Hand-over note after the visit to the catalogue house that sells motion parts to small machine builders and labs.

They want a ball screw linear stage, sold without motor, that a buyer can bolt down and run the same day. They expect 400 a year.

**Duty**
- Stroke 416 mm, with 40 kg centred on the carriage. Used level.
- 800 mm/s top speed and 694 N continuous, though not both at once, with short peaks of three times that force.
- Repeatability ±0.02 mm. Lead error no worse than class C7, 0.052 mm in any 300 mm.
- Driving it slowly against either end at 694 N must do no damage.
- Indoor workshops, 10 to 40 °C, with fine dust and some chips. Greasing from one point, with nothing taken apart.

**What it must fit**
- The buyer's 400 W servo: 60 mm square flange, 50 mm pilot, four M5 on a 70 mm circle, 14 mm shaft, 1.3 N m, up to 4,800 rpm.
- Their stock coupling, 44 mm diameter and 50 mm long, bored to suit our side. Its clamp screws must be reachable once the motor is on.
- Machine beds with M6 holes in pairs 46 mm across, every 100 mm.
- Load plates with four M6 on a 46 mm square, lying 46 mm above the bed.
- Up to three optical limit switches along one side, each held by an M2.5 screw and nut, set anywhere along the stroke.

**Limits**
- At most 720 mm long and 105 mm wide without the motor, and 9 kg.
- Our cost should stay under about €400, so that they can list it below €900.

We are a precision machine shop. We have no machine that rolls or grinds a helical groove, and money for tooling is short.

The designer's answer:

**What the numbers ask for**

The servo turns at 4,800 rpm, or 80 turns a second. For 800 mm/s with no gearbox the lead must be 10 mm. At 85% efficiency the thrust is 1.3 × 2π × 0.85 / 0.010 = 694 N, so a direct drive just reaches both ratings before any seal drag, though not at once: at 1.3 N m, 400 W lasts only to about 2,900 rpm, or 490 mm/s. The peak is 3 × 694 = 2,082 N, and the screw and its fastenings are checked at that. The rated thrust accelerates 40 kg at about 17 m/s².

The motor sets the screw's height. Half of its 60 mm flange is 30 mm, so an axis 32 mm above the bed leaves 2 mm under the motor. The load plate lies at 46 mm, only 14 mm above that axis.

**One block as carriage and nut**

The usual layout has two bought guideways, a table and a ball nut in a housing. Size 15 guideway carriages are 34 mm wide. Two of them with a 30 mm nut between make 98 mm, which leaves 7 mm for all gaps and the switches. On that axis the nut's top would also reach 47 mm, above the load plate's 46. There are also four carriages and a nut housing to buy and align.

I make the bed a U-shaped rail with a ball track in each wall, and one steel block runs between the walls. The nut's groove is cut in the block itself. The rail is 86 mm wide and 30 mm high, and the block is 75 mm long. A second block would add about 104 mm and take the stage from 640 to 744 mm, over the limit.

**Rail**

The rail is the heaviest piece, so its steel matters to the cost. C45 with only the tracks induction-hardened saves a whole bar of bearing steel, if the guide's life at that hardness, still to be worked out, allows it. It is milled from flat bar, hardened, straightened, then ground on base, left flank, ends and tracks.

Each track takes 6.35 mm balls, 23.5 mm above the base. The grooves are gothic arches that touch the ball at 45°, so one row on each side carries load up, down and sideways. The M6 bolt heads sit in counterbores and end at 10.5 mm. The block's belly is at 14.5 mm, so it passes over them.

**Bringing the balls back**

The nut has one circuit of 3.175 mm balls, 3.7 turns long. Above its groove only 3.6 mm of steel is left under the middle of the deck, too little for a return tube. The balls therefore return through a 3.5 mm bore below the screw. A moulded acetal deflector at each end lifts them out of the groove at a tangent. The guide balls return through 6.8 mm bores and turn round inside moulded acetal end caps.

**A screw we can make**

We can't roll or grind the groove, so it is cut on the lathe in 16MnCr5, carburised, and lapped. The block is the same steel, with its guide tracks ground after hardening. The screw has two starts 5 mm apart, and the nut runs in one.

Hardening can lengthen a screw by a few tenths of a millimetre in 300 mm, against the 0.052 mm allowed. A test bar from each heat is hardened and measured first, and its growth is taken off the lead that the lathe cuts.

The root diameter is 12.35 mm. The longest free span, with the carriage at the far end, is about 475 mm from the fixed bearings to the first loaded ball. Taken as pinned at both ends:
- Whirling starts at (π/0.475)² × (0.01235/4) × 5,120 = 690 rad/s, or 6,600 rpm. 80% of that is still above 4,800.
- Buckling needs π² × 206,000 × 1,142 / 475² = 10.3 kN, five times the peak.

The 10 mm drive stub sees 16 × 3,900 / (π × 10³) = 20 MPa at peak torque.

**Fixed at the motor, free at the far end**

If both ends were held, a screw 20 K warmer than its rail would push with up to 206,000 × 11.5e-6 × 20 × 120 mm² = 5.7 kN, well over the peak load. So only the motor end is fixed, by two 7001 angular contact bearings matched face to face. A steel retainer clamps their outer rings against a lip in the bracket. A lock nut clamps the inner rings between two collars. The tail floats 0.8 mm each way in a 6001, where 20 K needs 0.12 mm.

**Housings**

The motor bracket and end plate hold about 235 cm³ of metal. In steel they would add 235 × 5.15 g = 1.2 kg and take the stage from about 8 to 9.2 kg, over the limit. They are 6061-T6, milled, because a casting tool is more than 400 a year can carry here.

The coupling turns in a 46 mm bore, 1 mm clear all round. Windows in the top and both sides, from 13 to 64 mm behind the motor face, are there for reaching its clamp screws. About 9 mm of the coupling's motor end lies inside the front wall, so a screw midway along a 20 mm hub is only 1 mm past that wall, less than half a key's width. A slot 38 mm wide therefore runs 7 mm forward from the top window. It leaves 1 + 7 = 8 mm ahead of the screw's centre, where a 4 mm key needs 2.3 mm, and 3 mm of metal beside the threads of the two upper motor screws. Four plain holes in the motor face let a long key through to the screws that hold the bracket to the rail.

Those M4 screws sit 6 and 20 mm up, all below the thrust line. At 2,082 N the bracket tries to tip about its foot, and each upper screw takes 2,082 × 29.5 / 36.4 = 1,690 N. On 8.78 mm² that is 192 MPa, where a class 8.8 screw yields at 640 MPa. Preload and repeated peaks aren't in that sum, so class and tightening torque must be set and the joint worked out before release. Two dowels at each end hold the bearing seats on the nut's axis. One sits in a round hole and the other in a slot that sets height only.

**Stops, dirt and grease**

At the motor end a urethane ring sits round the screw and meets the carriage on the line of thrust. At the far end the bearing fills the middle, so a 7.5 mm urethane stud stands beside it. The cap screws' heads leave that stud 2.35 mm of squeeze. I estimate 1.1 mm at 694 N, still to be tested.

Each end of the carriage has an oiled felt ring on the screw, then a 1 mm rubber wiper, then a steel plate that takes the stop's blow. Wiper and plate are laser-cut, so they need no tools. Rubber lips along the flanks cover the gaps to the rail. One nipple in the near cap feeds both guide tracks and the screw through channels in the cap's face. The screw's branch is throttled so that the farther track gets its share.

**Switches and cables**

A slotted aluminium extrusion runs the full length of the right flank and takes M2.5 nuts. Its lips are cut away over its own screws, so each screw within the stroke would cost the switches about 10 mm. It has only two, 20 mm from each end of the rail, and elastic glue holds it to the degreased flank between them. Nuts slide in from either end over the screw heads, which leave 2.9 mm for a nut 2 mm thick. Motor and switch cables are the buyer's; the stage carries none.

**Putting it together**

1. Fit the near deflector and cap to the block, load the nut balls round a tube, then close the far end.
2. Feed in the guide balls and spring a wire over each row, so that they stay put outside the rail.
3. Fit seals, felts, wipers and plates. Wind the screw through, which pushes the tube out, and slide the carriage into the rail.
4. Add the inner collar, the bracket with its bearings, the outer collar and the lock nut.
5. Add the end plate and circlip, then glue and screw on the switch rail.

To bolt the stage down, the buyer slides the carriage off each pair of holes in turn.

**Check against the brief**

- Stroke: 416 mm from first touch to first touch, with nothing over. Limit switches must trip inside it, so the switched travel is shorter. The catalogue house must be asked which of the two it means; if the switched one, rail and screw must grow and the whirling sum be redone.
- Speed: met by lead and whirling speed. Smooth running of the balls at 4,800 rpm is to be tested.
- Thrust: 694 N isn't shown. The motor's torque gives just that at an assumed 85% efficiency, up to about 490 mm/s, and the seals' drag comes off it. Both are to be tested; if the thrust falls short, wipers and felts must press more lightly. The screw stands the 2,082 N peak, since it buckles only at 10.3 kN; the bracket screws' joint is open. The life of nut and bearings is to be tested.
- 40 kg: about 20 N of weight a ball over some 20 loaded balls, or 28 N along the 45° contact. Guide life, and tall loads that tip the carriage, are to be tested.
- Repeatability: to be tested. It rests on balls graded to take up the last play.
- Lead, C7: to be tested. The correction is zero until the first bar has been measured, and every screw is checked.
- Ends at 694 N: to be tested. The far stud won't absorb a full-speed crash of ½ × 41 × 0.8² = 13 J; limit switches must prevent that.
- Greasing: met for the carriage, by one nipple; the screw's bearings are not fed and keep their first fill. Dust sealing, the grease's split and running at 10 and 40 °C are to be tested.
- Servo (50 mm pilot, four M5 on 70 mm), bed (M6 pairs 46 mm across, every 100 mm) and load plate (four M6 on a 46 mm square, 46 mm up): met. Coupling: it fits, and the slot in the front wall lets a 4 mm key down to a screw midway along a 20 mm hub, if that screw is no more than 19 - 2.3 = 16.7 mm off the shaft's centre. The reach on their own coupling and the motor face's stiffness are to be tested. Switches: met along the whole stroke. The carriage's middle, where a flag is screwed on, runs from 68 to 484 mm along the rail, and the strip's own screws stand at 20 and 520 mm. The glue's hold on an oily machine is to be tested.
- Size: met, 640 × 91.5 mm of 720 × 105. Mass: met by estimate, about 8 kg of 9.
- Cost: not costed. The C45 rail, the single block, the milled housings and the laser-cut wipers serve it. But caps, turn guides and deflectors need moulds, and side seals and switch rail need dies unless stock profiles fit. Tooling and pieces must be quoted against the €400 before release.

Two points remain. The bracket stands 18.5 mm above the load pads, the bearing retainer in front of it 4.5 mm and the end plate 13 mm, so a plate strikes them within the stroke if it reaches more than 62 mm from the carriage's middle toward the motor, or 56 mm the other way. This stays open until we know how long the buyers' plates are; longer ones call for a longer rail, screw and stops. The screw doesn't lock itself, so upright use needs a motor with a brake.

design.py (build123d, millimetres) builds the pieces and their assembly, and ends with product, the parts list, where each made piece names the folder of its shop programs. Its other words: bodies: what moves as one, the first standing still; joins: how the copies of a body hold; joints: a tree, each at 0 in the pose drawn; flexible: thin and springy; stops: copies that meet at the end of a range; couples: gears, screws, belts and cables; order: each copy with the way it comes from, and how far; show: about six seconds of the product at work; stands: false if it is held, hung or bolted down; mounted: what a wall, door or bench holds; carries: the load of its use; yearly: how many are made in a year; spec: the ratings, loads, sizes and flows of such a product; lead: screwed in along its way; tools: tool points with their payload. Part 1 of 2:

FILE: design.py
"""Ball screw linear module LK2A86, 416 mm stroke: a steel U-rail, one block that is guide carriage and ball nut, and a flange for a 60 mm servo.

x runs across the rail, y along it from its motor end, z up from its underside.
"""
import math

from build123d import *


STROKE = 416
AXIS_Z = 32  # the screw, above the rail's base
CARRIAGE_Y = 122  # where the carriage's middle stands
EDGE = 0.5
LEAD_IN = 0.3
DRAFT, CAP_DRAFT = 1, 0.5
PITCH = {2.5: 0.45, 3: 0.5, 4: 0.7, 5: 0.8, 6: 1}
CLEARANCE = {2.5: 2.9, 3: 3.4, 4: 4.5, 5: 5.5, 6: 6.6}
TAP_ROOM = 2  # pitches of drilled hole under a thread

# Rail
RAIL_L, RAIL_W, RAIL_H = 540, 86, 30
RAIL_TOP_W, RAIL_SHOULDER_Z = 72, 26
MOUTH_W, CHANNEL_W = 63, 61
FLOOR_W, FLOOR_Z, FLOOR_EDGE_Z = 27, 9.5, 13
FLUTE_DEPTH, FLUTE_ZS = 1, (12.5, 22.5)
BASE_RELIEF_W, BASE_RELIEF = 28, 1
BOLT_SPAN, BOLT_PITCH, BOLT_PAIRS = 46, 100, 5
BOLT_CBORE_D, BOLT_SEAT_Z = 11, 4.5  # for ISO 4762 M6
END_SCREW, END_SCREW_X, END_SCREW_ZS, END_THREAD_L = 4, 38, (6, 20), 11
WASHER_BORE, WASHER_D, WASHER_T = 4.1, 7, 1.2  # DIN 7980
DOWEL_D, DOWEL_PRESS_D, DOWEL_L = 4, 3.98, 10  # ISO 2338
DOWEL_SLIP_D, REAM_STOCK = 4.02, 0.2  # reamed: the dowels hold both bearing seats on the nut's axis
DOWEL_SLOT_W, DOWEL_SLOT_L = 4.04, 4.4  # the right-hand dowel stands in a slot and sets the height only
DOWEL_X, DOWEL_Z, DOWEL_IN_RAIL, DOWEL_HOLE_L = 36, 13, 6, 5

# Guide
GUIDE_BALL, GUIDE_BALLS, GUIDE_ARC_R, GUIDE_PLAY = 6.35, 27, 3.3, 0.002
TRACK_X, TRACK_Z = 30.5, 23.5
TRACK_LIP_W, TRACK_LIP_DEPTH, ROOT_RELIEF_W, ROOT_RELIEF = 6.5, 0.7, 1.6, 3.7  # reliefs, so that the balls bear on the ground flanks only
RAMP_D, RAMP_ANGLE = 7.2, 10  # the mouths of the block's tracks are wider than the turns, and ease the balls under load
TURN_R, RETURN_D = 4.5, 6.8
SPOOL_H, NEST_PLAY = 9.2, 0.1
WIRE_D, WIRE_X, WIRE_HOOK, WIRE_TIP, WIRE_BEND_R = 1.2, 35.2, 9.2, 3, 2.4
WIRE_RELIEF_W, WIRE_RELIEF_X = 2, 36.2

# Ball screw; places along it count from the rail's motor end
SCREW_D, LEAD, STARTS = 15, 10, 2  # the grooves are cut, hardened and lapped, not rolled
NUT_BALL, NUT_BALLS, NUT_ARC_R, NUT_PLAY, BALL_CIRCLE_R = 3.175, 72, 1.72, 0.002, 7.8
NUT_WRAP = 60  # degrees of arch on each flank; straight lips run on from there
STUB_D, STUB_Y, STUB_L = 10, -52, 19  # 10 h7 for the clamp hub of a 44 x 50 disc coupling
JOURNAL_D, LOCK_PITCH, LOCK_THREAD_L = 12, 1, 10.5  # 12 h5 and M12 x 1
RELIEF_D, RELIEF_W = 10.5, 2
TAIL_L, TAIL_FLOAT, SLIP = 12, 0.8, 0.01
CLIP_GROOVE_D, CLIP_GROOVE_W, CLIP_T = 11.5, 1.1, 1  # DIN 471 12 x 1

# Bearings: bore, outside, width, inner ring's outside
FIXED_BEARING = (12, 28, 8, 17.1)  # 7001
TAIL_BEARING = (12, 28, 8, 17.1)  # 6001
FIXED_Y = -17.5
COLLAR_D, COLLAR_BORE, COLLAR_L = 17, 12.03, 6
LOCK_D, LOCK_AF, LOCK_L, LOCK_NOSE_D, LOCK_NOSE_L, LOCK_ANGLE = 22, 19, 8, 18, 1, 68
SET_SCREW, SET_SCREW_L, PAD_D, PAD_L = 3, 3, 2.4, 1.5
RETAINER_W, RETAINER_T, RETAINER_R, RETAINER_BORE, RETAINER_GAP = 37, 5, 5.5, 19, 0.6
RETAINER_SCREW, RETAINER_SPAN, RETAINER_THREAD_L, RETAINER_SINK_D, SPIGOT_D = 4, 26, 12, 9, 27.9  # for ISO 10642

# Motor bracket
BRACKET_L, BRACKET_W, FOOT_Z, BRACKET_TOP = 87, 84, 2, 64.5
FRONT_WALL, FLANGE_T, BEARING_WALL = 13, 15, 23
WINDOW_W, WINDOW_TOP, SILL_Z = 58, 50.5, 16
WINDOW_R, CORNER_R, BLEND_R = 5, 3.5, 1.5
CLAMP_SLOT_W, CLAMP_SLOT_L = 38, 7  # forward from the top window, between the upper motor screws
HEAD_W, HEAD_TOP, HEAD_STEP_Z, HEAD_STEP_H = 82, 59, 46, 1.5  # the narrower top of the flange and of the end plate
PILOT_D, PILOT_L, COUPLING_BORE = 50, 3.5, 46  # 60 mm servo flange: 50 H8 pilot, four M5 on PCD 70
MOTOR_SCREW, MOTOR_PCD, MOTOR_THREAD_L = 5, 70, 9
ADAPTER_SCREW, ADAPTER_PCD, ADAPTER_ANGLE, ADAPTER_THREAD_L = 4, 60, 30, 8
KEY_HOLE_D = 4.5
LIP_D, LIP_RELIEF_D, LIP_RELIEF = 19, 23, 1
COVER_SCREW, COVER_SPAN, COVER_INSET, COVER_THREAD_L = 3, 74, 6.5, 8

# End plate and stops
PLATE_W, PLATE_T = 85, 13
REBATE_X, REBATE_Z, REBATE_R, PLATE_EAR_T = 32, 26, 5, 7.5
TAIL_SEAT_D, TAIL_OPENING = 27.98, 24  # 28 N7, a press fit for the 6001
BUMPER_D, BUMPER_L, BUMPER_R = 7.5, 4, 1
STEM_D, STEM_L, STEM_HOLE_D, STEM_HOLE_L = 4.3, 7, 4, 11
BUFFER_D, BUFFER_BORE, BUFFER_SEAT_D, BUFFER_SEAT = 26.4, 19, 26, 2.5

# Carriage
BLOCK_L, BLOCK_W, FLANK_W, BELLY_Z = 75, 60, 59, 14.5
PAD_Z, DECK_Z, DECK_W, BAND_Z, PAD_CHAMFER = 46, 45, 20, 41, 1
NOTCH_W, NOTCH_X, NOTCH_Z, NOTCH_R = 16, 8, 42.5, 4
LOAD_SCREW, LOAD_SPAN, LOAD_THREAD_L, FLAG_SCREW, FLAG_THREAD_L = 6, 46, 12, 3, 6
CAP_T, WIPER_T, BACKING_T = 13, 1, 0.76
CAP_WALL, CAP_FLOOR, HUMP_WALL, BOSS_D = 1.6, 2.2, 1.3, 6.2
CAP_SCREW, CAP_THREAD_L, CAP_UPPER, CAP_LOWER = 3, 7, (21, 32.5), (14, 22)
SLEEVE_D, SLEEVE_BORE, SLEEVE_HOLE_D, SLEEVE_SEAT, CAP_NIP = 4, 3.2, 4.1, 1.5, 0.1
TONGUE_X, TONGUE_W, TONGUE_START = 32.8, 3.6, 4.4
SCOOP_X, SCOOP_W, SCOOP_START = 34.5, 1.5, 2
WIPER_SQUEEZE, WIPER_PRESS, WIPER_TONGUE_R, BACKING_BORE = 0.15, 0.1, 3.35, 16
FELT_D, FELT_BORE, FELT_T, FELT_SEAT_D = 22.2, 12.3, 4, 22
NIPPLE_AT, NIPPLE_THREAD, NIPPLE_L, PORT_D = (17, 40.5), 3, 8, 2.2
GREASE_W, GREASE_DEPTH, GREASE_X, GREASE_Z, GREASE_FEED_X = 1.2, 1, 24.6, 43, 8
GREASE_NOTCH_W, GREASE_NOTCH_X = 1.6, 2
THROTTLE_W, THROTTLE_DEPTH = 1, 0.2
VENT_W, VENT_H, VENT_DEPTH = 5.5, 0.6, 0.7
PRY_Z, PRY_H, PRY_L, PRY_DEPTH = 39.5, 1.4, 8, 0.6
SEAL_Z, SEAL_TIP_X, SEAL_T, SEAL_PRESS = 31.6, 37, 1, 0.5
DOVETAIL_W, DOVETAIL_X, DOVETAIL_Z, DOVETAIL_ANGLE, SEAL_GRIP = 6, 28.3, 32.2, 60, 0.1

# Ball nut, in the block
NUT_BORE, NUT_L, NUT_MOUTH_D = 16.2, 41, 19
NUT_WRAPS, NUT_RETURN_R, NUT_RETURN_D, NUT_BEND_R, EXIT_RISE = 4, 12.7, 3.5, 2, 0.2
DEFLECTOR_W, DEFLECTOR_START, DEFLECTOR_H, DEFLECTOR_STEM_D = 6.6, 3, 5.2, 3.4
DEFLECTOR_GRIP, GATE_FLAT = 0.02, 0.6  # a push fit in the pocket keeps the finger off the screw
FINGER_D, FINGER_ANGLE, FINGER_SWEEP, FINGER_START = 2.9, 38, 50, 2.4

# Sensor rail: a slot for M2.5 nuts
STRIP_W, STRIP_H, STRIP_Z, STRIP_WALL, STRIP_SLOT, STRIP_R = 6.5, 7.4, 18.5, 1.1, 3.4, 0.4
STRIP_SCREW, STRIP_PITCH, STRIP_SCREWS, STRIP_THREAD_L, STRIP_HEAD_ROOM = 2.5, 500, 2, 5, 5  # screws beyond the stroke only; glue holds the strip between them

# Sizes that follow from the above
BOSS_H = WIPER_T - WIPER_SQUEEZE
CAP_SCREW_SEAT = CAP_T + BOSS_H + BACKING_T
CARRIAGE_HALF = BLOCK_L / 2 + CAP_SCREW_SEAT
TRAVEL_OUT = RAIL_L - BUMPER_L - CARRIAGE_HALF - CARRIAGE_Y
TRAVEL_HOME = TRAVEL_OUT - STROKE
TURN_OUT, TURN_HOME = -360 * TRAVEL_OUT / LEAD, -360 * TRAVEL_HOME / LEAD
BUFFER_Y = RETAINER_GAP + RETAINER_T - BUFFER_SEAT
BUFFER_L = CARRIAGE_Y + TRAVEL_HOME - CARRIAGE_HALF - BUFFER_Y
BUMPER_AT = (-NIPPLE_AT[0], NIPPLE_AT[1])  # in line with the boss of the far cap's port
FIXED_END_Y = FIXED_Y + 2 * FIXED_BEARING[2]
SHOULDER_Y = FIXED_END_Y + COLLAR_L
TAIL_Y = RAIL_L - TAIL_FLOAT  # the tail slides in its bearing as the screw warms
CLIP_Y = RAIL_L + TAIL_BEARING[2] + TAIL_FLOAT
LOCK_Y = FIXED_Y - COLLAR_L - LOCK_L
SET_SCREW_Z = (LOCK_L - LOCK_NOSE_L) / 2
TURN_X = TRACK_X - TURN_R
RETURN_X = TURN_X - TURN_R
FLUTE_X = RAIL_W / 2 - FLUTE_DEPTH
LEAD_ANGLE = math.degrees(math.atan(LEAD / (2 * math.pi * BALL_CIRCLE_R)))
EXIT_ANGLE = math.degrees(math.acos(BALL_CIRCLE_R / NUT_RETURN_R))  # the balls leave the groove this far before the return bore
EXIT_RUN = math.sqrt(NUT_RETURN_R**2 - BALL_CIRCLE_R**2)
EXIT_Y = LEAD * (NUT_WRAPS / 2 - EXIT_ANGLE / 360)
POCKET_Y = EXIT_Y + EXIT_RISE - NUT_BEND_R
DEFLECTOR_END = EXIT_RUN + DEFLECTOR_W / 2 - GATE_FLAT
FINGER_Z = EXIT_Y - POCKET_Y + LEAD * FINGER_ANGLE / 360
FINGER_ARC_R = BALL_CIRCLE_R / math.cos(math.radians(LEAD_ANGLE)) ** 2  # the groove's radius of curvature
WIRE_HALF = BLOCK_L / 2 + CAP_T - WIRE_D / 2


def both_sides(*points):
    return [(side * x, *rest) for x, *rest in points for side in (1, -1)]


def polar(radius, angle):
    return radius * math.cos(math.radians(angle)), radius * math.sin(math.radians(angle))


def about_screw(x, z):
    return both_sides((x, AXIS_Z + z), (x, AXIS_Z - z))


def along_rail(pitch, count):
    return [RAIL_L / 2 + pitch * (k - (count - 1) / 2) for k in range(count)]


BOLT_HOLES = both_sides(*[(BOLT_SPAN / 2, y) for y in along_rail(BOLT_PITCH, BOLT_PAIRS)])
STRIP_YS = along_rail(STRIP_PITCH, STRIP_SCREWS)
END_HOLES = both_sides(*[(END_SCREW_X, z) for z in END_SCREW_ZS])
DOWEL_HOLES = both_sides((DOWEL_X, DOWEL_Z))
MOTOR_HOLES = about_screw(*polar(MOTOR_PCD / 2, 45))
ADAPTER_HOLES = about_screw(*polar(ADAPTER_PCD / 2, ADAPTER_ANGLE))
RETAINER_HOLES = about_screw(RETAINER_SPAN / 2, RETAINER_SPAN / 2)
CAP_HOLES = both_sides(CAP_UPPER, CAP_LOWER)
LOAD_HOLES = both_sides((LOAD_SPAN / 2, LOAD_SPAN / 2), (LOAD_SPAN / 2, -LOAD_SPAN / 2))
FLAG_HOLES = both_sides((LOAD_SPAN / 2, 0))

ON_BASE = (Align.CENTER, Align.CENTER, Align.MIN)
HANGING = (Align.CENTER, Align.CENTER, Align.MAX)
FROM_LEFT = (Align.MIN, Align.CENTER)


# ---------------------------------------------------------------- shared features
def front(y):
    """A face that looks toward the motor; its coordinates are x and z."""
    return Plane.XZ.offset(-y)


def on_front(y, points):
    return [Location((x, y, z), (90, 0, 0)) for x, z in points]


def on_back(y, points):
    return [Location((x, y, z), (-90, 0, 0)) for x, z in points]


def on_top(z, points):
    return [Location((x, y, z)) for x, y in points]


def on_screw(y, turn=0):
    """On the screw's axis, with z toward the far end."""
    return Location((0, y, AXIS_Z), (-90, 0, turn))


def symmetric(half):
    return [*half, *[(-x, *rest) for x, *rest in reversed(half)]]


def tapped(places, size, length):
    """Blind threads with a chamfered mouth, as tools to cut with."""
    core, deep = (size - PITCH[size]) / 2, length + TAP_ROOM * PITCH[size]
    hole = turned([(0, 0), (size / 2 + LEAD_IN, 0), (size / 2, -LEAD_IN), (size / 2, -length), (core, -length), (core, -deep), (0, -deep)])
    return [place * hole for place in places]


def turned(profile):
    """A solid about z from (radius, z) points."""
    with BuildPart() as solid:
        with BuildSketch(Plane.XZ):
            Polygon(*profile, align=None)
        revolve(axis=Axis.Z)
    return solid.part


def arch_shift(ball, arc_r, play):
    """How far each arc's centre lies from the ball's, both across the groove and out of it."""
    return polar(arc_r - ball / 2 - play, 45)[0]


def gothic_arch(ball, arc_r, play, toward, wrap=90):
    """A ball groove's section round a ball at the origin: two arcs that bear at 45 degrees, with the apex toward +x or -x."""
    shift = arch_shift(ball, arc_r, play)
    apex = (toward * (math.sqrt(arc_r**2 - shift**2) - shift), 0)
    contact, (deep, lip), back = polar(ball / 2 + play, 45), [size - shift for size in polar(arc_r, wrap)], -ball / 8
    mouth = lip + (deep - back) * math.tan(math.radians(90 - wrap))
    with BuildSketch() as arch:
        with BuildLine():
            for side in (1, -1):
                ThreePointArc(apex, (toward * contact[0], side * contact[1]), (toward * deep, side * lip))
            Polyline((toward * deep, lip), (toward * back, mouth), (toward * back, -mouth), (toward * deep, -lip))
        make_face()
    return arch.sketch


def groove_turn(toward):
    """One right-handed turn of the ball groove about z, from +x at z = 0: the screw's (-1) or the nut's (1)."""
    arch = Rot(LEAD_ANGLE, 0, 0) * Location(Plane.XZ) * Pos(BALL_CIRCLE_R, 0) * gothic_arch(NUT_BALL, NUT_ARC_R, NUT_PLAY, toward, NUT_WRAP)
    with BuildPart() as turn:
        with BuildLine():
            Helix(LEAD, LEAD, BALL_CIRCLE_R)
        sweep(arch, is_frenet=True)
    return turn.part


def guide_tracks(y, toward):
    """Both guide tracks' sections: the rail's (1) or the block's (-1)."""
    return Sketch([(front(y) * Pos(side * TRACK_X, TRACK_Z) * gothic_arch(GUIDE_BALL, GUIDE_ARC_R, GUIDE_PLAY, side * toward)).face() for side in (1, -1)])


def track_ramps(near, far, angle):
    """The mouths of both guide tracks at both ends, as tools to cut with."""
    inner = GUIDE_BALL / 2 - LEAD_IN
    length = (RAMP_D / 2 - inner) / math.tan(math.radians(angle))
    ramp, centres = turned([(0, 0), (RAMP_D / 2, 0), (inner, -length), (0, -length)]), both_sides((TRACK_X, TRACK_Z))
    return [place * ramp for place in on_front(near, centres) + on_back(far, centres)]


def end_outline(width):
    """(x, z, corner radius) round the bracket's flange or the end plate."""
    side, head = width / 2, HEAD_W / 2
    return symmetric([(side, FOOT_Z, 0), (side, HEAD_STEP_Z, 0), (head, HEAD_STEP_Z + HEAD_STEP_H, CORNER_R), (head, HEAD_TOP - EDGE, 0), (head - EDGE, HEAD_TOP, 0)])


def end_sketch(width):
    corners = end_outline(width)
    with BuildSketch() as sketch:
        Polygon(*[corner[:2] for corner in corners], align=None)
        fillet([sketch.vertices().sort_by_distance((x, z))[0] for x, z, radius in corners if radius], CORNER_R)
    return sketch.sketch


def dowel_seats():
    """A round hole on the datum side and a slot on the other, in a housing's rail face"""
    with BuildSketch(front(0)) as seats:
        with Locations((-DOWEL_X, DOWEL_Z)):
            Circle(DOWEL_SLIP_D / 2)
        with Locations((DOWEL_X, DOWEL_Z)):
            SlotOverall(DOWEL_SLOT_L, DOWEL_SLOT_W)
    return seats.sketch


# ---------------------------------------------------------------- frame
def make_rail():
    side, (low, high) = RAIL_W / 2, FLUTE_ZS
    half = [(BASE_RELIEF_W / 2, BASE_RELIEF), (BASE_RELIEF_W / 2, 0), (side - EDGE, 0), (side, EDGE),
            (side, low - FLUTE_DEPTH), (FLUTE_X, low), (FLUTE_X, high), (side, high + FLUTE_DEPTH),
            (side, RAIL_SHOULDER_Z), (RAIL_TOP_W / 2, RAIL_H), (MOUTH_W / 2, RAIL_H), (MOUTH_W / 2, TRACK_Z),
            (CHANNEL_W / 2, TRACK_Z), (CHANNEL_W / 2, FLOOR_EDGE_Z), (FLOOR_W / 2, FLOOR_Z)]
    tracks, ramps = guide_tracks(0, 1), track_ramps(0, RAIL_L, 45)
    flanks = [Location((s * FLUTE_X, y, STRIP_Z), (0, s * 90, 0)) for s in (1, -1) for y in STRIP_YS]
    threads = tapped(on_front(0, END_HOLES) + on_back(RAIL_L, END_HOLES), END_SCREW, END_THREAD_L) + tapped(flanks, STRIP_SCREW, STRIP_THREAD_L)
    with BuildPart() as rail:
        with BuildSketch(front(0)):
            Polygon(*symmetric(half), align=None)
            with Locations((0, TRACK_Z)):
                Rectangle(2 * WIRE_RELIEF_X, WIRE_RELIEF_W, mode=Mode.SUBTRACT)
                Rectangle(2 * (TRACK_X + TRACK_LIP_DEPTH), TRACK_LIP_W, mode=Mode.SUBTRACT)
        extrude(amount=RAIL_L, dir=(0, 1, 0))
        extrude(tracks, amount=RAIL_L, dir=(0, 1, 0), mode=Mode.SUBTRACT)
        add(ramps, mode=Mode.SUBTRACT)
        with Locations(*on_top(FLOOR_EDGE_Z, BOLT_HOLES)):
            CounterBoreHole(CLEARANCE[6] / 2, BOLT_CBORE_D / 2, FLOOR_EDGE_Z - BOLT_SEAT_Z)
        with Locations(*on_front(0, DOWEL_HOLES), *on_back(RAIL_L, DOWEL_HOLES)):
            CounterSinkHole(DOWEL_PRESS_D / 2, DOWEL_D / 2 + LEAD_IN, DOWEL_IN_RAIL + 1, 90)
        add(threads, mode=Mode.SUBTRACT)
    return rail.part


def side_relief():
    """The room beside the bracket's floor and bearing boss, on the right, where the screw heads sit."""
    with BuildPart() as room:
        with BuildSketch(Plane.YZ.offset(WINDOW_W / 2)) as outline:
            with Locations((FRONT_WALL - BRACKET_L, WINDOW_TOP)):
                Rectangle(BRACKET_L - FRONT_WALL - FLANGE_T, BRACKET_TOP, align=(Align.MIN, Align.MAX))
            near, far = outline.vertices().group_by(Axis.Y)[-1].sort_by(Axis.X)
            fillet(near, WINDOW_R)
            fillet(outline.vertices().sort_by_distance(far)[0], CORNER_R)
        extrude(amount=BRACKET_W / 2)
        fillet(room.faces().sort_by(Axis.X)[0].edges(), BLEND_R)
    return room.part


def make_motor_bracket():
    face, inner, window_l = -BRACKET_L, FRONT_WALL - BRACKET_L, BRACKET_L - FRONT_WALL - BEARING_WALL
    relief, flange, seats = side_relief(), front(0) * end_sketch(BRACKET_W), dowel_seats()
    threads = [*tapped(on_front(face, MOTOR_HOLES), MOTOR_SCREW, MOTOR_THREAD_L), *tapped(on_front(face, ADAPTER_HOLES), ADAPTER_SCREW, ADAPTER_THREAD_L),
               *tapped(on_back(0, RETAINER_HOLES), RETAINER_SCREW, RETAINER_THREAD_L),
               *tapped(on_top(HEAD_TOP, both_sides((COVER_SPAN / 2, -COVER_INSET))), COVER_SCREW, COVER_THREAD_L)]
    with BuildPart() as bracket:
        with Locations((0, face, FOOT_Z)):
            Box(BRACKET_W, BRACKET_L - FLANGE_T, BRACKET_TOP - FOOT_Z, align=(Align.CENTER, Align.MIN, Align.MIN))
        chamfer(bracket.faces().sort_by(Axis.Y)[0].edges() + bracket.edges().filter_by(Axis.Y).group_by(Axis.Z)[-1], EDGE)
        extrude(flange, amount=FLANGE_T)
        chamfer(bracket.faces().sort_by(Axis.Y)[-1].edges(), EDGE)
        # windows for the coupling
        add([relief, relief.mirror(Plane.YZ)], mode=Mode.SUBTRACT)
        with BuildSketch(Plane.YZ) as well:
            with Locations((inner, SILL_Z)):
                Rectangle(window_l, BRACKET_TOP, align=Align.MIN)
            fillet(well.vertices().group_by(Axis.Y)[0], CORNER_R)
        extrude(amount=WINDOW_W / 2, both=True, mode=Mode.SUBTRACT)
        chamfer(bracket.faces().sort_by(Axis.Z)[-1].inner_wires()[0].edges(), LEAD_IN)
        with BuildSketch(Plane.XY.offset(AXIS_Z)):  # lets a key down to the clamp screw on the motor's shaft
            with Locations((0, inner)):
                RectangleRounded(CLAMP_SLOT_W, 2 * CLAMP_SLOT_L, CORNER_R)
        extrude(amount=BRACKET_TOP, mode=Mode.SUBTRACT)
        with BuildSketch(Plane.YZ) as window:
            with Locations((inner, SILL_Z)):
                Rectangle(window_l, WINDOW_TOP - SILL_Z, align=Align.MIN)
            front_top, *others = window.vertices().sort_by_distance((inner, WINDOW_TOP))
            fillet(others, CORNER_R)
            fillet(window.vertices().sort_by_distance(front_top)[0], WINDOW_R)
        extrude(amount=BRACKET_W, both=True, mode=Mode.SUBTRACT)
        # motor face; a key reaches the four rail screws through the plain holes
        with Locations(*on_front(face, [(0, AXIS_Z)])):
            CounterSinkHole(PILOT_D / 2, PILOT_D / 2 + EDGE, PILOT_L, 90)
        with Locations(*on_front(face + PILOT_L, [(0, AXIS_Z)])):
            CounterSinkHole(COUPLING_BORE / 2, COUPLING_BORE / 2 + EDGE, BRACKET_L - BEARING_WALL - PILOT_L, 90)
        with Locations(*on_front(face, END_HOLES)):
            CounterSinkHole(KEY_HOLE_D / 2, KEY_HOLE_D / 2 + LEAD_IN, FRONT_WALL, 90)
        # rail face
        with Locations(on_screw(0)):
            CounterSinkHole(FIXED_BEARING[1] / 2, FIXED_BEARING[1] / 2 + EDGE, -FIXED_Y, 90)
            CounterBoreHole(LIP_D / 2, LIP_RELIEF_D / 2, LIP_RELIEF - FIXED_Y, BEARING_WALL)
        with Locations(*on_back(0, END_HOLES)):
            Hole(CLEARANCE[END_SCREW] / 2, FLANGE_T)
        with Locations(*on_back(0, DOWEL_HOLES)):
            CounterSinkHole((DOWEL_D - REAM_STOCK) / 2, DOWEL_D / 2 + LEAD_IN, DOWEL_HOLE_L + 1, 90)
        extrude(seats, amount=DOWEL_HOLE_L, dir=(0, -1, 0), mode=Mode.SUBTRACT)
        add(threads, mode=Mode.SUBTRACT)
    return bracket.part


def make_end_plate():
    threads = tapped(on_top(HEAD_TOP, both_sides((COVER_SPAN / 2, COVER_INSET))), COVER_SCREW, COVER_THREAD_L)
    outline, seats = front(PLATE_T) * end_sketch(PLATE_W), dowel_seats()
    with BuildPart() as plate:
        extrude(outline, amount=PLATE_T)
        chamfer(plate.faces().filter_by(Axis.Y).edges(), EDGE)
        with BuildSketch(front(PLATE_T)):
            with Locations(*both_sides((REBATE_X + REBATE_Z, 0))):
                RectangleRounded(2 * REBATE_Z, 2 * REBATE_Z, REBATE_R)
        extrude(amount=PLATE_T - PLATE_EAR_T, mode=Mode.SUBTRACT)
        with Locations(*on_front(0, [(0, AXIS_Z)])):
            CounterSinkHole(TAIL_SEAT_D / 2, TAIL_SEAT_D / 2 + EDGE, TAIL_BEARING[2], 90)
            Hole(TAIL_OPENING / 2)
        with Locations(*on_front(0, END_HOLES)):
            Hole(CLEARANCE[END_SCREW] / 2)
        with Locations(*on_front(0, DOWEL_HOLES)):
            CounterSinkHole((DOWEL_D - REAM_STOCK) / 2, DOWEL_D / 2 + LEAD_IN, PLATE_T, 90)
        extrude(seats, amount=PLATE_T, dir=(0, 1, 0), mode=Mode.SUBTRACT)
        with Locations(*on_front(0, [BUMPER_AT])):
            CounterSinkHole(STEM_HOLE_D / 2, STEM_HOLE_D / 2 + LEAD_IN, STEM_HOLE_L, 90)
        add(threads, mode=Mode.SUBTRACT)
    return plate.part


def make_bearing_retainer():
    """Its spigot presses the outer rings while the flange stands clear of the bracket; its back seats the buffer, and no head stands out of it"""
    with BuildPart() as retainer:
        with BuildSketch():
            RectangleRounded(RETAINER_W, RETAINER_W, RETAINER_R)
        extrude(amount=RETAINER_T)
        Cylinder(SPIGOT_D / 2, RETAINER_GAP - FIXED_END_Y, align=HANGING)
        chamfer(retainer.edges().sort_by(Axis.Z)[0], LEAD_IN)
        with Locations(Location((0, 0, FIXED_END_Y - RETAINER_GAP), (180, 0, 0))):
            CounterBoreHole(RETAINER_BORE / 2, LIP_RELIEF_D / 2, LIP_RELIEF)
        with Locations((0, 0, RETAINER_T)):
            Hole(BUFFER_SEAT_D / 2, BUFFER_SEAT)
            chamfer(retainer.faces().sort_by(Axis.Z)[-1].inner_wires()[0].edges(), LEAD_IN)
            with GridLocations(RETAINER_SPAN, RETAINER_SPAN, 2, 2):
                CounterSinkHole(CLEARANCE[RETAINER_SCREW] / 2, RETAINER_SINK_D / 2, counter_sink_angle=90)
    return retainer.part


def sensor_rail_section():
    with BuildSketch() as section:
        Rectangle(STRIP_W, STRIP_H, align=FROM_LEFT)
        with Locations((STRIP_WALL, 0)):
            Rectangle(STRIP_W - 2 * STRIP_WALL, STRIP_H - 2 * STRIP_WALL, align=FROM_LEFT, mode=Mode.SUBTRACT)
            Rectangle(STRIP_W, STRIP_SLOT, align=FROM_LEFT, mode=Mode.SUBTRACT)
        fillet(section.vertices(), STRIP_R)
    return section.sketch


def make_sensor_rail():
    section = front(0) * sensor_rail_section()
    with BuildPart() as strip:
        extrude(section, amount=RAIL_L, dir=(0, 1, 0))
        with Locations(*[Location((STRIP_WALL, y, 0), (0, 90, 0)) for y in STRIP_YS]):
            Hole(CLEARANCE[STRIP_SCREW] / 2)
            Cylinder(STRIP_HEAD_ROOM / 2, STRIP_W, align=ON_BASE, mode=Mode.SUBTRACT)
    return strip.part


def make_bumper():
    with BuildPart() as bumper:
        Cylinder(BUMPER_D / 2, BUMPER_L, align=ON_BASE)
        fillet(bumper.edges().sort_by(Axis.Z)[-1], BUMPER_R)
        Cylinder(STEM_D / 2, STEM_L, align=HANGING)
        chamfer(bumper.edges().sort_by(Axis.Z)[0], EDGE)
    return bumper.part


def make_buffer():
    """A ring round the screw: it meets the carriage on the line of thrust, inside the screw heads and the nipple"""
    with BuildPart() as buffer:
        Cylinder(BUFFER_D / 2, BUFFER_L, align=ON_BASE)
        Hole(BUFFER_BORE / 2)
    return buffer.part


# ---------------------------------------------------------------- screw
def screw_profile():
    """(radius, y) from the drive stub to the tail."""
    stub, journal, body, tail = STUB_D / 2, JOURNAL_D / 2, SCREW_D / 2, (TAIL_BEARING[0] - SLIP) / 2
    thread, clip, end = STUB_Y + STUB_L, CLIP_Y, RAIL_L + TAIL_L
    relief = thread + LOCK_THREAD_L
    return [(0, STUB_Y), (stub - EDGE, STUB_Y), (stub, STUB_Y + EDGE), (stub, thread), (journal, thread + journal - stub),
            (journal, relief), (RELIEF_D / 2, relief), (RELIEF_D / 2, relief + RELIEF_W), (journal, relief + RELIEF_W),
            (journal, SHOULDER_Y), (body, SHOULDER_Y), (body, TAIL_Y), (tail, TAIL_Y),
            (tail, clip), (CLIP_GROOVE_D / 2, clip), (CLIP_GROOVE_D / 2, clip + CLIP_GROOVE_W), (tail, clip + CLIP_GROOVE_W),
            (tail, end - EDGE), (tail - EDGE, end), (0, end)]


def make_ball_screw():
    """Both starts run out over the journals, so that the screw winds into the loaded nut."""
    blank, turn = turned(screw_profile()), groove_turn(-1)
    with BuildPart() as screw:
        add(blank)
        for start in range(STARTS):
            with Locations(*[(0, 0, LEAD * (k + start / STARTS)) for k in range(-start, RAIL_L // LEAD + 1 - start)]):
                add(turn, mode=Mode.SUBTRACT, clean=False)
    return screw.part


def make_collar():
    with BuildPart() as collar:
        Cylinder(COLLAR_D / 2, COLLAR_L, align=ON_BASE)
        Hole(COLLAR_BORE / 2)
        chamfer(collar.edges().filter_by(GeomType.CIRCLE), LEAD_IN)
    return collar.part


def make_lock_nut():
    """A square nut with turned corners; the set screw sits in one of them."""
    bore, rim, nose, square_l = JOURNAL_D / 2, LOCK_D / 2, LOCK_NOSE_D / 2, LOCK_L - LOCK_NOSE_L
    blank = turned([(bore, 0), (rim - EDGE, 0), (rim, EDGE), (rim, square_l), (nose, square_l), (nose, LOCK_L), (bore, LOCK_L)])
    with BuildPart() as nut:
        add(blank)
        with BuildSketch():
            Rectangle(LOCK_AF, LOCK_AF, rotation=45)
        extrude(amount=LOCK_L, mode=Mode.INTERSECT)
        with Locations(*on_back(0, [(0, SET_SCREW_Z)])):
            Cylinder(SET_SCREW / 2, LOCK_D, align=ON_BASE, mode=Mode.SUBTRACT)
    return nut.part


def make_lock_pad():
    """Brass between the set screw and the screw's thread"""
    with BuildPart() as pad:
        Cylinder(PAD_D / 2, PAD_L, align=ON_BASE)
    return pad.part


# ---------------------------------------------------------------- carriage
ENDS = (Rot(0, 0, 180), Rot(0, 0, 0))  # the carriage is alike at both ends
# The far deflector's place on its pocket's floor: x points at the last loaded ball, y the way it leaves.
DEFLECTOR_SEAT = on_screw(POCKET_Y, 90 - EXIT_ANGLE)
# On the deflector: the plane in which the screw's groove curves at the finger, about that curve's centre.
FINGER_SEAT = Rot(0, 0, FINGER_ANGLE) * Pos(BALL_CIRCLE_R - FINGER_ARC_R, 0, FINGER_Z) * Rot(LEAD_ANGLE, 0, 0)


def dovetail(side, grip=0):
    """The groove along a flank that holds the side seal's foot."""
    wide = DOVETAIL_W / 2 + grip
    narrow = wide - (BLOCK_W / 2 - DOVETAIL_X) / math.tan(math.radians(DOVETAIL_ANGLE))
    corners = [(BLOCK_W / 2, narrow), (DOVETAIL_X, wide), (DOVETAIL_X, -wide), (BLOCK_W / 2, -narrow)]
    return [(side * x, DOVETAIL_Z + side * z) for x, z in corners]


def deflector_outline(grip):
    with BuildSketch() as outline:
        with Locations((BALL_CIRCLE_R, (DEFLECTOR_START + EXIT_RUN) / 2)):
            SlotCenterToCenter(EXIT_RUN - DEFLECTOR_START, DEFLECTOR_W + 2 * grip, rotation=90)
    return outline.sketch


def make_carriage_block():
    half = [(FLANK_W / 2, BELLY_Z), (FLANK_W / 2, BAND_Z), (BLOCK_W / 2, BAND_Z), (BLOCK_W / 2, PAD_Z - PAD_CHAMFER),
            (BLOCK_W / 2 - PAD_CHAMFER, PAD_Z), (DECK_W / 2, PAD_Z), (DECK_W / 2, DECK_Z)]
    tracks, ramps, turn = guide_tracks(BLOCK_L / 2, -1), track_ramps(-BLOCK_L / 2, BLOCK_L / 2, RAMP_ANGLE), groove_turn(1)
    returns = both_sides((RETURN_X, TRACK_Z))
    pockets = [end * DEFLECTOR_SEAT * deflector_outline(0) for end in ENDS]
    threads = [*tapped(on_top(PAD_Z, LOAD_HOLES), LOAD_SCREW, LOAD_THREAD_L), *tapped(on_top(NOTCH_Z, FLAG_HOLES), FLAG_SCREW, FLAG_THREAD_L),
               *tapped(on_front(-BLOCK_L / 2, CAP_HOLES) + on_back(BLOCK_L / 2, CAP_HOLES), CAP_SCREW, CAP_THREAD_L)]
    with BuildPart() as block:
        with BuildSketch(front(BLOCK_L / 2)):
            Polygon(*symmetric(half), align=None)
            for side in (1, -1):
                Polygon(*dovetail(side), align=None, mode=Mode.SUBTRACT)
            with Locations(*both_sides((TRACK_X, TRACK_Z))):
                Rectangle(2 * ROOT_RELIEF, ROOT_RELIEF_W, mode=Mode.SUBTRACT)
            with Locations((0, AXIS_Z)):
                Circle(NUT_BORE / 2, mode=Mode.SUBTRACT)
            with Locations((0, AXIS_Z - NUT_RETURN_R)):
                Circle(NUT_RETURN_D / 2, mode=Mode.SUBTRACT)
        extrude(amount=BLOCK_L)
        extrude(tracks, amount=BLOCK_L, dir=(0, -1, 0), mode=Mode.SUBTRACT)
        add(ramps, mode=Mode.SUBTRACT)
        with Locations(*on_front(-BLOCK_L / 2, returns), *on_back(BLOCK_L / 2, returns)):
            CounterSinkHole(RETURN_D / 2, RETURN_D / 2 + LEAD_IN, BLOCK_L / 2, 90)
        # ball nut; its groove is lapped after hardening, not ground
        with Locations(*[end * on_screw(NUT_L / 2) for end in ENDS]):
            Cylinder(NUT_MOUTH_D / 2, BLOCK_L, align=ON_BASE, mode=Mode.SUBTRACT)
        with Locations(*[on_screw(LEAD * (k - (NUT_WRAPS + 1) / 2), -90) for k in range(NUT_WRAPS + 1)]):
            add(turn, mode=Mode.SUBTRACT)
        for pocket in pockets:
            extrude(pocket, amount=BLOCK_L / 2, mode=Mode.SUBTRACT)
        with Locations(*on_front(-BLOCK_L / 2, CAP_HOLES), *on_back(BLOCK_L / 2, CAP_HOLES)):  # seats for the caps' sleeves
            CounterSinkHole(SLEEVE_HOLE_D / 2, SLEEVE_HOLE_D / 2 + LEAD_IN, SLEEVE_SEAT, 90)
        # notches between the pads
        with BuildSketch(Plane.XY.offset(NOTCH_Z)):
            with Locations(*both_sides((NOTCH_X + BLOCK_W / 2, 0))):
                RectangleRounded(BLOCK_W, NOTCH_W, NOTCH_R)
        extrude(amount=PAD_Z - NOTCH_Z, mode=Mode.SUBTRACT)
        add(threads, mode=Mode.SUBTRACT)
    return block.part


def deflector_finger():
    """Fills the screw's groove behind the last loaded ball."""
    with BuildPart() as finger:
        with BuildSketch(Plane.XZ.rotated((0, 0, -FINGER_SWEEP / 2))):
            with Locations((FINGER_ARC_R, 0)):
                Circle(FINGER_D / 2)
        revolve(axis=Axis.Z, revolution_arc=FINGER_SWEEP)
    return FINGER_SEAT * finger.part


def deflector_plug():
    """What fits the pocket: it has a lead-in, and a flat that keeps the gate's mark off the wall"""
    outline = deflector_outline(DEFLECTOR_GRIP)
    with BuildPart() as plug:
        extrude(outline, amount=DEFLECTOR_H)
        chamfer(plug.faces().sort_by(Axis.Z)[0].edges(), LEAD_IN)
        split(bisect_by=front(DEFLECTOR_END), keep=Keep.TOP)
    return plug.part


def make_nut_deflector():
    """The channel's inner wall starts on the finger, at the bottom of the screw's groove, and leads the balls into the return bore; the end cap bears on the stem"""
    outline, plug, channel, finger = deflector_outline(DEFLECTOR_GRIP), deflector_plug(), deflector_channel(), deflector_finger()
    with BuildPart() as deflector:
        add(finger)
        with BuildSketch():
            add(outline)
            Rectangle(4 * NUT_RETURN_R, 2 * FINGER_START, mode=Mode.SUBTRACT)
        extrude(amount=DEFLECTOR_H, mode=Mode.INTERSECT)
        with BuildSketch():
            add(outline)
            Circle(BALL_CIRCLE_R, mode=Mode.SUBTRACT)
            Rectangle(4 * NUT_RETURN_R, DEFLECTOR_START / 2, mode=Mode.SUBTRACT)
        extrude(amount=DEFLECTOR_H)
        add(plug, mode=Mode.INTERSECT)
        with Locations((BALL_CIRCLE_R, EXIT_RUN, DEFLECTOR_H)):
            stem_l = BLOCK_L / 2 - POCKET_Y - DEFLECTOR_H
            Cone(DEFLECTOR_STEM_D / 2, DEFLECTOR_STEM_D / 2 - stem_l * math.tan(math.radians(DRAFT)), stem_l, align=ON_BASE)
        add(channel, mode=Mode.SUBTRACT)
    return deflector.part


def deflector_channel():
    bend_y, r = EXIT_RUN - NUT_BEND_R, NUT_RETURN_D / 2
    with BuildPart() as channel:
        with BuildSketch(front(bend_y)) as section:
            with Locations((BALL_CIRCLE_R, NUT_BEND_R)):
                Circle(r)
                Rectangle(2 * r, NUT_BEND_R, align=(Align.CENTER, Align.MAX))
        extrude(amount=bend_y + r)
        revolve(section.sketch.faces(), Axis((0, bend_y, 0), (-1, 0, 0)), 90)
    return channel.part


def cap_outline():
    with BuildSketch() as outline:
        with Locations((0, BELLY_Z)):
            Rectangle(FLANK_W, DECK_Z - BELLY_Z, align=(Align.CENTER, Align.MIN))
        chamfer(outline.vertices(), EDGE)
    return outline.sketch


def spool_section(play):
    r, h = TURN_R - play, SPOOL_H / 2 - play
    lean = r * math.tan(math.radians(2 * DRAFT))
    return [(0, -h), (r, lean - h), (r, h - lean), (0, h)]


def turn_pocket():
    """The outer wall of a guide turn and the nest of its turn guide, about y, on z = 0."""
    with BuildPart() as pocket:
        with BuildSketch():
            Polygon(*spool_section(0), align=None)
            with Locations((TURN_R, 0)):
                Circle(RETURN_D / 2)
        revolve(axis=Axis((0, 0, 0), (0, -1, 0)), revolution_arc=180)
    return pocket.part


def make_turn_guide():
    """The inner wall of a guide turn"""
    with BuildPart() as guide:
        with BuildSketch():
            Polygon(*spool_section(NEST_PLAY), align=None)
            with Locations((TURN_R, 0)):
                Circle(RETURN_D / 2, mode=Mode.SUBTRACT)
        revolve(axis=Axis((0, 0, 0), (0, -1, 0)), revolution_arc=180)
        split(bisect_by=Plane.YZ.offset(FLANK_W / 2 - TURN_X), keep=Keep.BOTTOM)
        with Locations((-GREASE_NOTCH_X, 0, 0)):  # lets the grease through to the balls
            Box(GREASE_NOTCH_W, SPOOL_H, GREASE_DEPTH, align=ON_BASE, mode=Mode.SUBTRACT)
    return guide.part


def cap_coring():
    """The hollows under the wiper that keep the cap's walls even"""
    side, slope = DOVETAIL_X - CAP_WALL, math.tan(math.radians(DRAFT))
    low, high, deep = BELLY_Z + CAP_WALL, DECK_Z - CAP_WALL, CAP_T - CAP_FLOOR
    cheek, crown = SPOOL_H / 2 + HUMP_WALL, TURN_R + RETURN_D / 2 + HUMP_WALL
    half = [(0, cheek), (TURN_R + HUMP_WALL, cheek - 0.2), (crown, RETURN_D / 3)]
    hump = turned([*[(r, -z) for r, z in half], *reversed(half)])
    boss_r = SLEEVE_HOLE_D / 2 + HUMP_WALL
    with BuildPart() as coring:
        with BuildSketch(Plane.XY.offset(CAP_T)):
            with Locations((0, (low + high) / 2)):
                RectangleRounded(2 * side, high - low, 1)
        extrude(amount=-deep, taper=DRAFT)
        with Locations(*[Location((x, TRACK_Z, 0), (90, 0, 90)) for x in (TURN_X, -TURN_X)]):  # walls over the turns
            add(hump, mode=Mode.SUBTRACT)
        for places, r in ((CAP_HOLES + [NIPPLE_AT], boss_r), ([(0, AXIS_Z)], FELT_SEAT_D / 2 + CAP_WALL)):
            with Locations(*on_top(CAP_FLOOR, places)):
                Cone(r, r - deep * slope, deep, align=ON_BASE, mode=Mode.SUBTRACT)
        with BuildSketch(Plane.XY.offset(CAP_FLOOR)):  # ribs tie the felt's cup to the lower bosses
            for boss in both_sides(CAP_LOWER):
                SlotArc(Edge.make_line((0, AXIS_Z), boss), CAP_FLOOR)
        extrude(amount=deep, taper=DRAFT, mode=Mode.SUBTRACT)
    return coring.part


def cap_moulding():
    """Lies on the block with z = 0; its y is the height above the rail's base."""
    outline, pocket, coring = cap_outline(), turn_pocket(), cap_coring()
    slope, (port_x, port_z), top = math.tan(math.radians(CAP_DRAFT)), NIPPLE_AT, CAP_T + BOSS_H
    with BuildPart() as cap:
        with BuildSketch():
            add(outline)
            with Locations(*both_sides((BLOCK_W / 2, DOVETAIL_Z))):
                Rectangle(BLOCK_W - 2 * DOVETAIL_X, DOVETAIL_W, mode=Mode.SUBTRACT)
        extrude(amount=CAP_T, taper=CAP_DRAFT)
        # a tongue in each of the rail's tracks carries a scoop; its tip lies in the track's relief, behind the balls
        for reach, width, start in ((TONGUE_X, TONGUE_W, TONGUE_START), (SCOOP_X, SCOOP_W, SCOOP_START)):
            with BuildSketch(Plane.XY.offset(start)):
                with Locations((0, TRACK_Z)):
                    Rectangle(2 * reach, width)
            extrude(amount=CAP_T - start, taper=CAP_DRAFT)
        with Locations(*on_top(0, both_sides((TURN_X, TRACK_Z)))):
            add(pocket, mode=Mode.SUBTRACT)
        add(coring, mode=Mode.SUBTRACT)
        with Locations(*on_top(CAP_T, CAP_HOLES)):  # the screws clamp these bosses, which stand through the wiper
            Cylinder(BOSS_D / 2, BOSS_H, align=ON_BASE)
        for places, d, start in ((CAP_HOLES, SLEEVE_HOLE_D, 0), ([NIPPLE_AT], PORT_D, 0), ([(0, AXIS_Z)], NUT_MOUTH_D, 0), ([(0, AXIS_Z)], FELT_SEAT_D, CAP_T - FELT_T)):
            with Locations(*on_top(start, places)):
                Cone(d / 2, d / 2 + (top - start) * slope, top - start, align=ON_BASE, mode=Mode.SUBTRACT)
        with BuildSketch():  # grease runs from the port toward the middle, across above the nut's mouth and down to both turns
            with Locations((0, GREASE_Z)):
                SlotCenterToCenter(2 * GREASE_X, GREASE_W)
            with Locations(((GREASE_FEED_X + port_x) / 2, port_z)):
                SlotCenterToCenter(port_x - GREASE_FEED_X, GREASE_W)
            for x, low in ((GREASE_FEED_X, port_z), *both_sides((GREASE_X, TRACK_Z))):
                with Locations((x, low)):
                    Rectangle(GREASE_W, GREASE_Z - low, align=(Align.CENTER, Align.MIN))
        extrude(amount=GREASE_DEPTH, mode=Mode.SUBTRACT)
        with Locations((GREASE_FEED_X, port_z, 0)):  # the screw's share is throttled, so that the farther track gets its own
            Box(THROTTLE_W, port_z - AXIS_Z, THROTTLE_DEPTH, align=(Align.CENTER, Align.MAX, Align.MIN), mode=Mode.SUBTRACT)
        with Locations((-VENT_W / 2, DECK_Z, 0)):
            Box(VENT_W, 2 * VENT_H, VENT_DEPTH, align=ON_BASE, mode=Mode.SUBTRACT)
        with BuildSketch():  # slots for a blade that lifts the cap off
            with Locations(*both_sides((FLANK_W / 2, PRY_Z))):
                Rectangle(2 * PRY_DEPTH, PRY_H)
        extrude(amount=PRY_L, taper=CAP_DRAFT, mode=Mode.SUBTRACT)
        hook_x, saddle_r = WIRE_X - WIRE_HOOK + WIRE_D / 2, WIRE_BEND_R - WIRE_D / 2
        with BuildSketch(front(TRACK_Z)):  # each retainer wire lies over a saddle and hooks behind the side wall
            with Locations(*both_sides(((hook_x + SCOOP_X) / 2, CAP_T - WIRE_D - saddle_r))):
                Rectangle(WIRE_HOOK, 2 * WIRE_BEND_R, align=(Align.CENTER, Align.MIN))
                SlotOverall(SCOOP_X - hook_x, 2 * saddle_r, mode=Mode.SUBTRACT)
        extrude(amount=WIRE_D / 2 + NEST_PLAY, both=True, mode=Mode.SUBTRACT)
    return cap.part


def make_end_cap():
    moulding, port_thread = cap_moulding(), tapped(on_top(CAP_T, [NIPPLE_AT]), NIPPLE_THREAD, NIPPLE_L)
    with BuildPart() as cap:
        add(moulding)
        add(port_thread, mode=Mode.SUBTRACT)
    return cap.part


def make_end_wiper():
    """Its lips sweep the rail's walls, tracks and reliefs and the screw's lands; it also shuts in the side seals and the wires' hooks."""
    outline = cap_outline()
    with BuildPart() as wiper:
        with BuildSketch():
            add(outline)
            for width, low, high in ((CHANNEL_W, BELLY_Z + EDGE, TRACK_Z), (MOUTH_W, TRACK_Z, SEAL_Z - SEAL_T / 2)):
                with Locations((0, low)):
                    Rectangle(width + 2 * WIPER_PRESS, high - low, align=(Align.CENTER, Align.MIN))
            with Locations((0, TRACK_Z)):
                Rectangle(2 * WIRE_RELIEF_X, WIRE_RELIEF_W)
            with Locations(*both_sides((TRACK_X, TRACK_Z))):
                Circle(WIPER_TONGUE_R)
        extrude(amount=WIPER_T)
        with Locations((0, AXIS_Z)):
            Hole(SCREW_D / 2 - WIPER_PRESS)
        with Locations(*CAP_HOLES):
            Hole(BOSS_D / 2 + NEST_PLAY)
        with Locations(NIPPLE_AT):  # seals round the nipple, and shuts in the plug
            Hole(NIPPLE_THREAD / 2 - WIPER_PRESS)
    return wiper.part


def make_wiper_plate():
    """Backs the wiper, clamps the cap by its bosses and takes the blow of the stops."""
    outline = cap_outline()
    with BuildPart() as plate:
        extrude(outline, amount=BACKING_T)
        with Locations((0, AXIS_Z)):
            Hole(BACKING_BORE / 2)
        with Locations(*CAP_HOLES, NIPPLE_AT):
            Hole(SLEEVE_BORE / 2)
    return plate.part


def make_felt_ring():
    """Oiled felt that the screw's lands press back, so that it stands in both grooves down to their roots"""
    with BuildPart() as ring:
        Cylinder(FELT_D / 2, FELT_T, align=ON_BASE)
        Hole(FELT_BORE / 2)
    return ring.part


def make_cap_sleeve():
    """Locates the cap on the block; it is a little shorter than the boss, and bears the screw's force once that is nipped"""
    with BuildPart() as sleeve:
        Cylinder(SLEEVE_D / 2, SLEEVE_SEAT + CAP_T + BOSS_H - CAP_NIP, align=ON_BASE)
        Hole(SLEEVE_BORE / 2)
    return sleeve.part


def side_seal_outline():
    """A dovetail foot that is tight in its groove, and a lip that presses on the rail's top edge."""
    low, high, knee = SEAL_Z - SEAL_T / 2, SEAL_Z + SEAL_T / 2, SEAL_TIP_X - 2 * SEAL_T
    return [*dovetail(1, SEAL_GRIP), (TRACK_X, low), (knee - EDGE, low), (RAIL_TOP_W / 2 - EDGE, RAIL_H - SEAL_PRESS), (SEAL_TIP_X, RAIL_H - SEAL_PRESS),
            (SEAL_TIP_X, RAIL_H + EDGE), (knee, high), (TRACK_X, high)]


def make_side_seal():
    with BuildPart() as seal:
        with BuildSketch(front(0)):
            Polygon(*side_seal_outline(), align=None)
        extrude(amount=BLOCK_L / 2 + CAP_T, both=True)
    return seal.part

def make_retainer_wire():
    """Keeps a row of balls on the block while the carriage is out of the rail; it is sprung over both caps"""
    corners = [(-WIRE_HOOK, WIRE_HALF - WIRE_TIP), (-WIRE_HOOK, WIRE_HALF), (0, WIRE_HALF)]
    with BuildPart() as wire:
        with BuildLine():
            FilletPolyline(*corners, *[(x, -y) for x, y in reversed(corners)], radius=WIRE_BEND_R)
        with BuildSketch(Plane(corners[0], z_dir=(0, 1, 0))):
            Circle(WIRE_D / 2)
        sweep()
    return wire.part


def ball_train(loop, count, ball):
    """Centres of count balls at even distances from each other round a closed line of points."""
    def walk(step):
        centres = [loop[0]]
        for point in loop:
            if len(centres) < count and math.dist(point, centres[-1]) >= step:
                centres.append(point)
        return centres

    tight, wide = ball, 1.2 * ball
    for _ in range(10):
        step = (tight + wide) / 2
        centres = walk(step)
        tight, wide = (step, wide) if len(centres) == count and math.dist(centres[-1], centres[0]) >= step else (tight, step)
    return walk(tight)


def traced(corners, step=0.01):
    """Close points along a closed polygon."""
    points = []
    for a, b in zip(corners, corners[1:] + corners[:1]):
        n = math.ceil(math.dist(a, b) / step)
        points += [tuple(p + (q - p) * k / n for p, q in zip(a, b)) for k in range(n)]
    return points


def guide_circuit():
    """Ball centres of the right-hand circuit, in the block's coordinates."""
    arc = [polar(TURN_R, angle) for angle in range(0, 181, 3)]
    corners = [(TURN_X + end * x, end * (BLOCK_L / 2 + y), TRACK_Z) for end in (1, -1) for x, y in arc]
    return ball_train(traced(corners), GUIDE_BALLS, GUIDE_BALL)


def nut_exit(step):
    """Points of the balls' way through the far deflector, in the block's coordinates: off the groove at a tangent, and round to the return bore."""
    tangent = [(BALL_CIRCLE_R, EXIT_RISE / math.tan(math.radians(LEAD_ANGLE)), NUT_BEND_R)]
    bend = [(BALL_CIRCLE_R, EXIT_RUN - NUT_BEND_R + y, z) for y, z in (polar(NUT_BEND_R, angle) for angle in range(90, -1, -step))]
    return [tuple(Plane(DEFLECTOR_SEAT).from_local_coords(point)) for point in tangent + bend]


def nut_groove(angle):
    """The balls' centre line in the block's coordinates, so many degrees on from where they leave it at the far end."""
    return tuple(Plane(DEFLECTOR_SEAT).from_local_coords((*polar(BALL_CIRCLE_R, angle), EXIT_Y - POCKET_Y + LEAD * angle / 360)))


def nut_circuit():
    """Ball centres in the block's coordinates: round the screw, through a deflector, and back through the return bore."""
    far = [nut_groove(angle) for angle in range(1 - round(360 * EXIT_Y / LEAD), 1)] + nut_exit(5)
    return ball_train(traced(far + [(-x, -y, z) for x, y, z in reversed(far)]), NUT_BALLS, NUT_BALL)


# ---------------------------------------------------------------- bought parts
def make_ball(diameter):
    with BuildPart() as ball:
        Sphere(diameter / 2)
    return ball.part


def make_inner_ring(bore, outside, width, land):
    with BuildPart() as ring:
        Cylinder(land / 2, width, align=ON_BASE)
        Hole(bore / 2)
        chamfer(ring.edges().filter_by(GeomType.CIRCLE).group_by(SortBy.RADIUS)[0], LEAD_IN)
    return ring.part


def make_outer_ring(bore, outside, width, land):
    """With its balls and the shields, which lie a little below its faces and have a pressed bead."""
    with BuildPart() as ring:
        Cylinder(outside / 2, width, align=ON_BASE)
        chamfer(ring.edges().filter_by(GeomType.CIRCLE), LEAD_IN)
        Hole(land / 2 + 0.05)
        with Locations((0, 0, 0), (0, 0, width)):
            Cylinder(outside / 2 - 2, 2 * EDGE, mode=Mode.SUBTRACT)
        with Locations((0, 0, 1.1), (0, 0, width - 1.1)):
            Torus(outside / 2 - 3.2, 1)
    return ring.part


def shank(size, length):
    tip = 0.12 * size
    return [(size / 2, 0), (size / 2, tip - length), (size / 2 - tip, -length), (0, -length)]


def socket_screw(profile, key, depth):
    body = turned(profile)
    with BuildPart() as screw:
        add(body)
        with BuildSketch(Plane.XY.offset(profile[0][1])):
            RegularPolygon(key / 2, 6, major_radius=False)
        extrude(amount=-depth, mode=Mode.SUBTRACT)
    return screw.part


def make_socket_head(length):  # ISO 4762 M4
    return socket_screw([(0, 4), (3.15, 4), (3.5, 3.6), (3.5, 0), *shank(4, length)], 3, 2.2)


def make_button_screw():  # ISO 7380 M2.5 x 5
    return socket_screw([(0, 1.4), (1.15, 1.4), (2.15, 0.56), (2.35, 0.21), (2.35, 0), *shank(STRIP_SCREW, 5)], 1.5, 1)


def make_set_screw(size, length):  # ISO 4026
    return socket_screw([(0, 0), *shank(size, length)], size / 2, 1.2)


def make_cap_screw():  # ISO 7380 M3 x 20
    return socket_screw([(0, 1.65), (1.3, 1.65), (2.05, 1.2), (2.6, 0.66), (2.85, 0.25), (2.85, 0), *shank(CAP_SCREW, 20)], 2, 1.2)


def make_sunk_screw():  # ISO 10642 M4 x 16
    return socket_screw([(0, 0), (4.48, 0), (2, -2.48), *shank(RETAINER_SCREW, 16)[1:]], 2.5, 1.8)


def make_lock_washer():
    with BuildPart() as washer:
        with BuildSketch():
            Circle(WASHER_D / 2)
            Circle(WASHER_BORE / 2, mode=Mode.SUBTRACT)
            Rectangle(WASHER_D, EDGE, align=FROM_LEFT, mode=Mode.SUBTRACT)
        extrude(amount=WASHER_T)
    return washer.part


def make_dowel():
    with BuildPart() as dowel:
        Cylinder(DOWEL_D / 2, DOWEL_L, align=ON_BASE)
        chamfer(dowel.edges().filter_by(GeomType.CIRCLE), 0.4)
    return dowel.part


def make_circlip():
    with BuildPart() as clip:
        with BuildSketch():
            with Locations((0, -0.3)):
                Circle(7.2)
            with Locations(*both_sides((2.1, 7.3))):
                Circle(1.6)
                Circle(0.75, mode=Mode.SUBTRACT)
            Circle(CLIP_GROOVE_D / 2, mode=Mode.SUBTRACT)
            Rectangle(1.2, CLIP_GROOVE_D, align=(Align.CENTER, Align.MIN), mode=Mode.SUBTRACT)
        extrude(amount=CLIP_T)
    return clip.part


def make_grease_nipple():
    body = turned([(0, 2.2), (0.7, 2.2), (1.2, 3), (1.8, 3), (2.4, 2.3), (2.4, 0), *shank(NIPPLE_THREAD, NIPPLE_L)])
    with BuildPart() as nipple:
        add(body)
        with BuildSketch():
            RegularPolygon(2.5, 6, major_radius=False)
        extrude(amount=1.6)
        Hole(0.6)
    return nipple.part


# ---------------------------------------------------------------- assembly
CARRIAGE = Pos(0, CARRIAGE_Y, 0)
CAP_SEATS = [CARRIAGE * end * Location(front(-BLOCK_L / 2)) for end in reversed(ENDS)]  # near, far
LOCK_SEAT = on_screw(LOCK_Y, LOCK_ANGLE)
GUIDE_CENTRES = [(side * x, y, z) for side in (1, -1) for x, y, z in guide_circuit()]
NUT_CENTRES = nut_circuit()

if __name__ == "__main__":
    guide_ball, nut_ball, collar, dowel = make_ball(GUIDE_BALL), make_ball(NUT_BALL), make_collar(), make_dowel()
    end_cap, end_wiper, turn_guide, deflector = make_end_cap(), make_end_wiper(), make_turn_guide(), make_nut_deflector()
    wiper_plate, felt_ring = make_wiper_plate(), make_felt_ring()
    side_seal, retainer_wire, sleeve = make_side_seal(), make_retainer_wire(), make_cap_sleeve()
    fixed_inner, fixed_outer = make_inner_ring(*FIXED_BEARING), make_outer_ring(*FIXED_BEARING)
    long_screw, short_screw = make_socket_head(25), make_socket_head(16)
    cap_screw, sunk_screw, button_screw, washer = make_cap_screw(), make_sunk_screw(), make_button_screw(), make_lock_washer()
    fixed_seats = [on_screw(FIXED_Y + k * FIXED_BEARING[2]) for k in range(2)]
    assembly = Compound(children=[
        Location() * make_rail(),  # Rail-1
        Location() * make_motor_bracket(),  # Motor bracket-1
        Location((0, RAIL_L, 0)) * make_end_plate(),  # End plate-1
